We supply accessories for an inverted microscope, whose users watch cells from below in ordinary dishes and slides. We need a round stage insert that closes the stage opening and carries the vessel over the objectives.

1. It drops into the stage's round recess, 110.0 mm in diameter and 2.0 mm deep, with a flat shoulder round the edge. Side play is at most 0.3 mm, and it must still drop in when 30 K warmer than the stage. The top lies level with the stage within 0.1 mm.
2. It carries 35, 60 and 90 mm dishes (bases 35–38, 54–65 and 85–91 mm) and 75–76 x 25–26 mm slides. They are slid by hand, so no step may exceed 0.1 mm.
3. The clear view at the centre is at least 22 mm across. A 35 mm dish moved 4 mm any way stays supported.
4. With a slide in place, the user can see which objective is in use and reach its lens with a 6 mm wide oil dropper. This must work from any side of the stage, changed over with gloved fingertips.
5. The objectives need room. Below the surface that carries the vessel, the insert may reach 0.6 mm deep within 27 mm of the centre. Outside that the allowance grows evenly from 1.2 mm to 2 mm at 36 mm from the centre.
6. A 2 N flask makes it sag by at most 0.1 mm. A 50 N finger at the edge of the opening, or a 100 N hand more than 40 mm from the centre, leaves no permanent bend.
7. Warming from 20 to 37 °C moves the specimen's height by at most 10 micrometres. Use is at 5 to 50 °C.
8. It withstands wiping with water and 70% ethanol.
9. It weighs at most 120 g and comes out without tools. The recess can be reached from below.
10. We need 1,500 a year, at a middle price: cost matters, but flatness and steady focus come first.

## Design

**Thick at the stage, thin over the objectives**

The brief asks for two thicknesses. At the edge the insert must fill a 2.0 mm recess so that its top is level with the stage. Near the centre it may be only 0.6 mm deep, yet a finger can press there with 50 N.

I start with the thin part, because it has the least room. Near a fixed edge, a point load on the free edge of a wide plate bends it by roughly half the load per millimetre of width. For 50 N that is 25 N mm per mm, and on a 0.5 mm plate the stress is 6 x 25 / 0.5² = 600 MPa. At 0.3 mm it would be about 1,670 MPa, which no ordinary sheet survives. At 0.8 mm the plate breaks the 0.6 mm depth limit. So it is 0.5 mm, in a metal that yields well above 600 MPa.

That rules out the simplest layout, one steel disc with its middle turned down. Annealed 304 yields at about 205 MPa, so a finger would dent the floor, and a turned floor that thin chatters under the tool. A flat 2 mm steel disc with only the opening cut out fails too: it is 2 mm deep over the objectives and weighs about 140 g.

I therefore make two pieces: a stiff turned ring that bears on the stage, and a centre plate of hard-rolled stainless 301 sheet, which yields above 900 MPa and comes flat and even. An aluminium plate of the same thickness would sag 0.7 x 2 x 30² / (70,000 x 0.5³) = 0.14 mm under the flask if its edge were free to tilt. The same sum for steel gives 0.05 mm.

**Keeping focus while it warms**

The plate sits at the top of the ring, so if the two expand differently the insert dishes and the specimen moves. Hard 301 expands at 16.9 millionths per kelvin. An aluminium ring, at about 23, differs from it by 6. A 304 ring, at 17.3, differs by only 0.4. I choose 304 and accept its weight. I estimate a shift of about 3 micrometres between 20 and 37 °C, to be confirmed by test.

**The ring**

The ring is 109.8 mm in diameter, held to ±0.05, so it has 0.15 to 0.25 mm of play in the recess. If it is 30 K warmer than the stage it grows 109.85 x 17.3e-6 x 30 = 0.06 mm, and at least 0.09 mm of play remains. A 0.5 mm chamfer below leads it in, and a 0.4 mm radius softens the top edge. It is 2.0 mm thick from the flat land to the top.

The plate is 68 mm in diameter, so a centred 60 mm dish, whose base may measure 65 mm, stands wholly on it. The ring's bore is 60 mm, which leaves 4 mm of overlap for the joint. A full 2 mm of depth at that bore would foul the objectives, where only about 1.47 mm is allowed. I could open the bore to 72 mm, but sag grows with the square of the span, from 0.05 to about 0.07 mm. Instead I cut the underside as a shallow cone, 8 mm wide and 0.9 mm high. The ring's lip is then 0.5 mm thick at the bore, and the whole stack there is 1.1 mm deep.

**Flush without screws**

A countersunk screw head is deeper than the 0.5 mm plate, and vessels must slide over the joint. I glue the plate with toughened two-part epoxy, bought in with its primer. Glue thickness varies, so it must not set the height. The outer 0.8 mm of the ledge is a hard rest exactly 0.5 mm below the top. Inside it the ledge drops 0.1 mm to form a glue bed, open to the bore so that surplus can leave. The rest also dams the glue from the top face.

The seat is 68.2 mm across, because a laser-cut edge is good to about 0.1 mm. Its corner has a 0.1 mm radius from the tool's nose, which the plate's tumbled edge clears. Vessels press the plate onto the ledge. A push from below pulls on the glue, but the insert's own 1.04 N over about 635 mm² of bed is under 0.002 MPa. A finger at the opening loads it harder: the plate tips over the bore's edge and its rim tries to lift, which puts about 6 x 25 / 3.2² = 15 MPa on the edge of the 3.2 mm wide bed.

**An opening that shows the lens**

The view must be at least 22 mm across. A 35 mm dish moved 4 mm still has to cover the opening, which caps it at 35 - 8 = 27 mm. I take 25 mm.

For the dropper, a larger round hole would lose the small dish, so I open the hole on one side only. A notch runs out to 22 mm from the centre, with a tip radius of 4 mm and flanks flaring 12 degrees a side towards the hole. A 26 mm slide laid square to the notch covers 13 mm from the centre, and the 8 mm wide round tip beyond it clears a 6 mm dropper.

To serve any side of the stage, the whole insert turns in its recess. With 1.5 N of fingertip pressure, friction at the rim is 0.3 x (1.04 + 1.5) x 54.9 = 42 N mm. Gloved fingertips at 44 mm radius can pass about 0.8 x 1.5 x 44 = 53 N mm. No detent is needed: a vessel slid by hand drags inside the rim, with less leverage than the friction that holds the insert.

**Making 1,500 a year**

The ring starts as a washer laser cut from 4 mm annealed sheet; a blanking die would not pay at this volume. One chucking in a step collet turns the top, rim, seat, glue bed and bore, so seat and rim are concentric. The ledge steps only downward towards the bore, so a boring bar can cut it. The ring is then turned over for the land, cone and chamfer, with light cuts. It is tumbled and black oxidised, which adds only about a micrometre and leaves the fits alone.

The plate is laser cut, tumbled, brushed along the notch and passivated.

For assembly, the plate is first tried dry. The glue bed and the plate's outer underside are abraded to bright metal, degreased and primed. A bead of about 70 mm³ goes round the bed, the plate is lowered in and weighted onto its rest, and a little epoxy closes the seam. It cures face up for 24 hours. Then the step, the flatness and the fit are checked, and that no glue hangs below the lip.

**Check against the brief**

1. Recess: met. Play is 0.15 to 0.25 mm, with 0.09 mm left when 30 K warmer. Thickness held to 2.00 ±0.05 mm keeps the top level.
2. Vessels: met if the step is held to 0.05 mm, which is inspected on each insert.
3. View and small dish: met, 25 mm, with 1 mm of cover left on the round hole after a 4 mm move. Over the notch the dish rests on the plate at either side.
4. Lens access: to be tested. The dropper passes beside a slide, but the lens sits under the slide, so the objective must be lowered or swung towards the notch. Whether the user can see which objective is in use isn't shown either: the microscope's nosepiece must be drawn under the notch to settle both. Turning by gloved fingertips rests on assumed friction.
5. Objective room: met. The plate is 0.5 mm deep; the stack is 1.1 mm deep at 30 mm from the centre against 1.47 allowed, and 1.78 mm at 36 mm against 2.
6. Sag: met. The 0.05 mm leaves out the notch, but the glue holds the plate's edge, and even as separate strips 17.5 mm long the plate would sag only 4 x 2 x 17.5³ / (193,000 x 67 x 0.5³) = 0.03 mm. Hand: met. The ring lies loose on the shoulder, so at worst it bridges a 74 mm chord, at 6 x (100 x 74 / 4) / (16.9 x 2²) = 164 MPa against a yield of 205 MPa. Finger: not shown, and to be tested. The ring sees 6 x 25 / 0.86² = 203 MPa at the glue bed's outer edge, which leaves no margin. Its lip must grow from 0.5 to 0.8 mm at the bore, which brings this to about 140 MPa and still clears the objectives. The plate has margin at 600 MPa, but the corners where the notch meets the hole are weaker than my sum assumes and must be worked out before release. The glue must hold the plate's rim down at about 15 MPa, and the ring's thin lip takes the push at the bore's edge.
7. Focus: to be tested, estimated at 3 micrometres. The glue joint at 5 and 50 °C is to be tested too.
8. Wiping: met for the steel; the epoxy seam is to be tested with 70% ethanol.
9. Mass: met, 106 g. Removal: met, by a push of about 1 N from below.
10. Volume: met by processes without dies. Price: not costed; turning, blackening and gluing must be priced first.

Some limits stay open until the buyer has been asked whether they suit the users. The opening is unsealed, so spills reach the objectives and must be wiped at once. The glue rules out autoclaving and soaking, and bleach would pit the steel. The flush top gives no finger hold, so the insert must be pushed out from below, on the ring and not the plate. A centred 35 mm dish leaves only 3 to 4.5 mm of the notch open, so it must be slid aside for the dropper, and larger dishes cover the notch altogether.

design.py (build123d, millimetres) builds the pieces and their assembly, and ends with product, the parts list, where each made piece names the folder of its shop programs. Its other words: bodies: what moves as one, the first standing still; joins: how the copies of a body hold; order: each copy with the way it comes from, and how far; part_of: the larger machine; carries: the load of its use; yearly: how many are made in a year; spec: the ratings, loads, sizes and flows of such a product.

FILE: design.py
"""Round stage insert for an inverted microscope: a turned ring with a thin centre plate glued into it."""
from build123d import *

# Ring: austenitic stainless like the plate, so that both expand alike and the specimen stays in focus
RING_D = 109.8          # +-0.05; 0.2 under the microscope's round 110 mm stage recess
RING_T = 2.0            # land to top face, level with the stage
RIM_R = 0.4             # softened top edge
LEAD_IN = 0.5           # chamfer that guides the rim into the recess
BORE_D = 60.0           # leaves a 4 mm ledge under the plate
LIP_T = 0.5             # under the ledge at the bore
CONE_W = 8.0            # underside relief for the objectives
SEAT_PLAY = 0.2         # on the diameter; the seat's wall centres the plate's laser-cut edge
SEAT_R = 0.1            # corner of the seat, cleared by the plate's tumbled edge
REST_W = 0.8            # step at the seat's wall: carries the plate flush and dams the glue
GLUE_T = 0.1            # glue bed below the rest, open to the bore for the surplus

# Centre plate
PLATE_D = 68.0
PLATE_T = 0.5           # hard-rolled sheet, so that a finger leaves no dent
APERTURE_D = 25.0       # a 35 mm dish or a 76 x 26 slide bridges it
NOTCH_REACH = 22.0      # centre to tip
NOTCH_R = 4.0
NOTCH_FLANK = 12.0      # degrees a side
NOTCH_HEADING = 215.0   # degrees from +x

SEAT_D = PLATE_D + SEAT_PLAY
REST_D = SEAT_D - 2 * REST_W
BED_D = REST_D - 2 * GLUE_T
CONE_D = BORE_D + 2 * CONE_W
PLATE_Z = RING_T - PLATE_T
LEDGE_Z = PLATE_Z - GLUE_T
LIP_Z = LEDGE_Z - LIP_T


def make_ring():
    """Stands on its land at z = 0, seat upward."""
    with BuildPart() as ring:
        with BuildSketch(Plane.XZ) as section:
            Polygon((CONE_D / 2, 0), (RING_D / 2, 0), (RING_D / 2, RING_T), (SEAT_D / 2, RING_T),
                    (SEAT_D / 2, PLATE_Z), (REST_D / 2, PLATE_Z), (BED_D / 2, LEDGE_Z),
                    (BORE_D / 2, LEDGE_Z), (BORE_D / 2, LIP_Z), align=None)
            fillet(section.vertices().sort_by_distance((RING_D / 2, RING_T))[0], RIM_R)
            chamfer(section.vertices().sort_by_distance((RING_D / 2, 0))[0], LEAD_IN)
            fillet(section.vertices().sort_by_distance((SEAT_D / 2, PLATE_Z))[0], SEAT_R)
        revolve(axis=Axis.Z)
    return ring.part


def make_centre_plate():
    """Lies on z = 0, brushed face upward, notch toward +x."""
    with BuildPart() as plate:
        with BuildSketch():
            Circle(PLATE_D / 2)
        extrude(amount=PLATE_T)
        with BuildSketch():  # keyhole: the notch's flanks run from its round tip into the aperture
            with BuildLine():
                tip = CenterArc((NOTCH_REACH - NOTCH_R, 0), NOTCH_R, NOTCH_FLANK - 90, 180 - 2 * NOTCH_FLANK)
                left = PolarLine(tip @ 1, APERTURE_D / 2, 180 - NOTCH_FLANK)
                right = PolarLine(tip @ 0, APERTURE_D / 2, 180 + NOTCH_FLANK)
                Line(left @ 1, right @ 1)
            make_face()
            Circle(APERTURE_D / 2)
        extrude(amount=PLATE_T, mode=Mode.SUBTRACT)
    return plate.part


if __name__ == "__main__":
    assembly = Compound(children=[
        Location((0, 0, 0)) * make_ring(),  # Ring-1
        Location((0, 0, PLATE_Z), (0, 0, NOTCH_HEADING)) * make_centre_plate(),  # Centre plate-1
    ])

# Handling
WEIGHT = 1.04           # N, ring and plate
DISH_WEIGHT = 0.06      # N, a 35 mm dish with lid and medium
FRICTION = 0.3          # land on the stage, dish on the plate
DISH_DRAG = FRICTION * DISH_WEIGHT
FINGER_PRESS = 1.5      # N, gloved fingertips; at their friction of 0.8 they pass 53 N mm before they slip
TURN_TORQUE = round(FRICTION * (WEIGHT + FINGER_PRESS) * RING_D / 2)   # N mm, the land on the stage's shoulder
FINGER_X = (RING_D + PLATE_D) / 4   # middle of the black ring
RIM = [RING_D / 2, 0, RING_T / 2]
CENTRE = [0, 0, RING_T]
LIFT = 20               # clear of the bench or the stage

product = {
    "name": "Round stage insert for an inverted microscope, 110 mm",
    "yearly": 1500,
    "part_of": "inverted microscope",
    "pieces": {
        "Ring": {"folder": "ring", "material": "stainless steel 304", "finish": "matt blackened steel"},
        "Centre plate": {"folder": "centre_plate", "material": "stainless spring steel 301", "finish": "brushed stainless steel"},
    },
    "bodies": {"insert": ["Ring-1", "Centre plate-1"]},
    # Toughened epoxy on faces abraded to bright metal and primed, cured face up with the plate weighted onto its rest.
    # A wipe of it closes the seam round the plate. It is not drawn
    "joins": [["Centre plate-1", "Ring-1", "glue"]],
    "order": [{"put": ["Ring-1"]}, {"put": ["Centre plate-1"], "from": [0, 0, 1], "travel": 10}],
    "carries": [{"on": ["Centre plate-1"], "newtons": 2}],  # a filled flask
    "spec": {
        "size": [110, 110, RING_T],
        "grams": 106,
        "mates": [],  # the round 110 mm seat is the microscope maker's own size; vessels lie loose on the flat top
        "wetted": [],  # the sample stays in its vessel
        "meets": ["water", "ethanol"],
        "range_c": [5, 50],
        "loads": [
            {"on": "Centre plate-1", "newtons": 50, "way": [0, 0, -1], "at": [APERTURE_D / 2, 0, RING_T]},  # a finger
            {"on": "Centre plate-1", "newtons": 2, "way": [0, 0, 1], "at": [APERTURE_D / 2, 0, PLATE_Z]},  # a wipe, ring held
            {"on": "Ring-1", "newtons": 100, "way": [0, 0, -1], "at": [FINGER_X, 0, RING_T]},  # a leaning hand
        ],
        "acts": [  # the stage and the dish are other ware, named but not drawn
            {"act": "lift", "mate": "bench", "from": 0, "to": LIFT, "grip": "Ring-1", "at": RIM,
             "by": ["weight"], "curve": [[0, WEIGHT], [LIFT, WEIGHT]], "source": "worked"},
            # The fingers let go at the stage's top, and the ring sinks the last 2 mm by itself
            {"act": "lower into the stage", "mate": "round stage recess", "from": LIFT, "to": 0,
             "grip": "Ring-1", "at": RIM, "hold": "stage",
             "by": ["weight"], "curve": [[LIFT, -WEIGHT], [0, -WEIGHT]], "source": "worked"},
            {"act": "turn the notch to the front", "mate": "round stage recess", "from": 0, "to": 180,
             "grip": "Ring-1", "at": [FINGER_X, 0, RING_T], "hold": "stage",
             "by": ["friction of the land on the stage"], "curve": [[0, TURN_TORQUE], [180, TURN_TORQUE]], "source": "worked"},
            {"act": "set a dish down", "mate": "dish 35", "from": LIFT, "to": 0, "at": CENTRE, "hold": "Ring-1",
             "by": ["weight of the dish"], "curve": [[LIFT, -DISH_WEIGHT], [0, -DISH_WEIGHT]], "source": "worked"},
            {"act": "slide the dish", "mate": "dish 35", "from": -5, "to": 5, "at": CENTRE, "hold": "Ring-1",
             "by": ["friction of the dish on the plate"], "curve": [[-5, DISH_DRAG], [5, DISH_DRAG]], "source": "worked"},
            {"act": "take the dish off", "mate": "dish 35", "from": 0, "to": LIFT, "at": CENTRE, "hold": "Ring-1",
             "by": ["weight of the dish"], "curve": [[0, DISH_WEIGHT], [LIFT, DISH_WEIGHT]], "source": "worked"},
            {"act": "push out from below", "mate": "round stage recess", "from": 0, "to": 10,
             "grip": "Ring-1", "at": [FINGER_X, 0, 0], "hold": "stage",
             "by": ["weight"], "curve": [[0, WEIGHT], [10, WEIGHT]], "source": "worked"},
        ],
    },
}
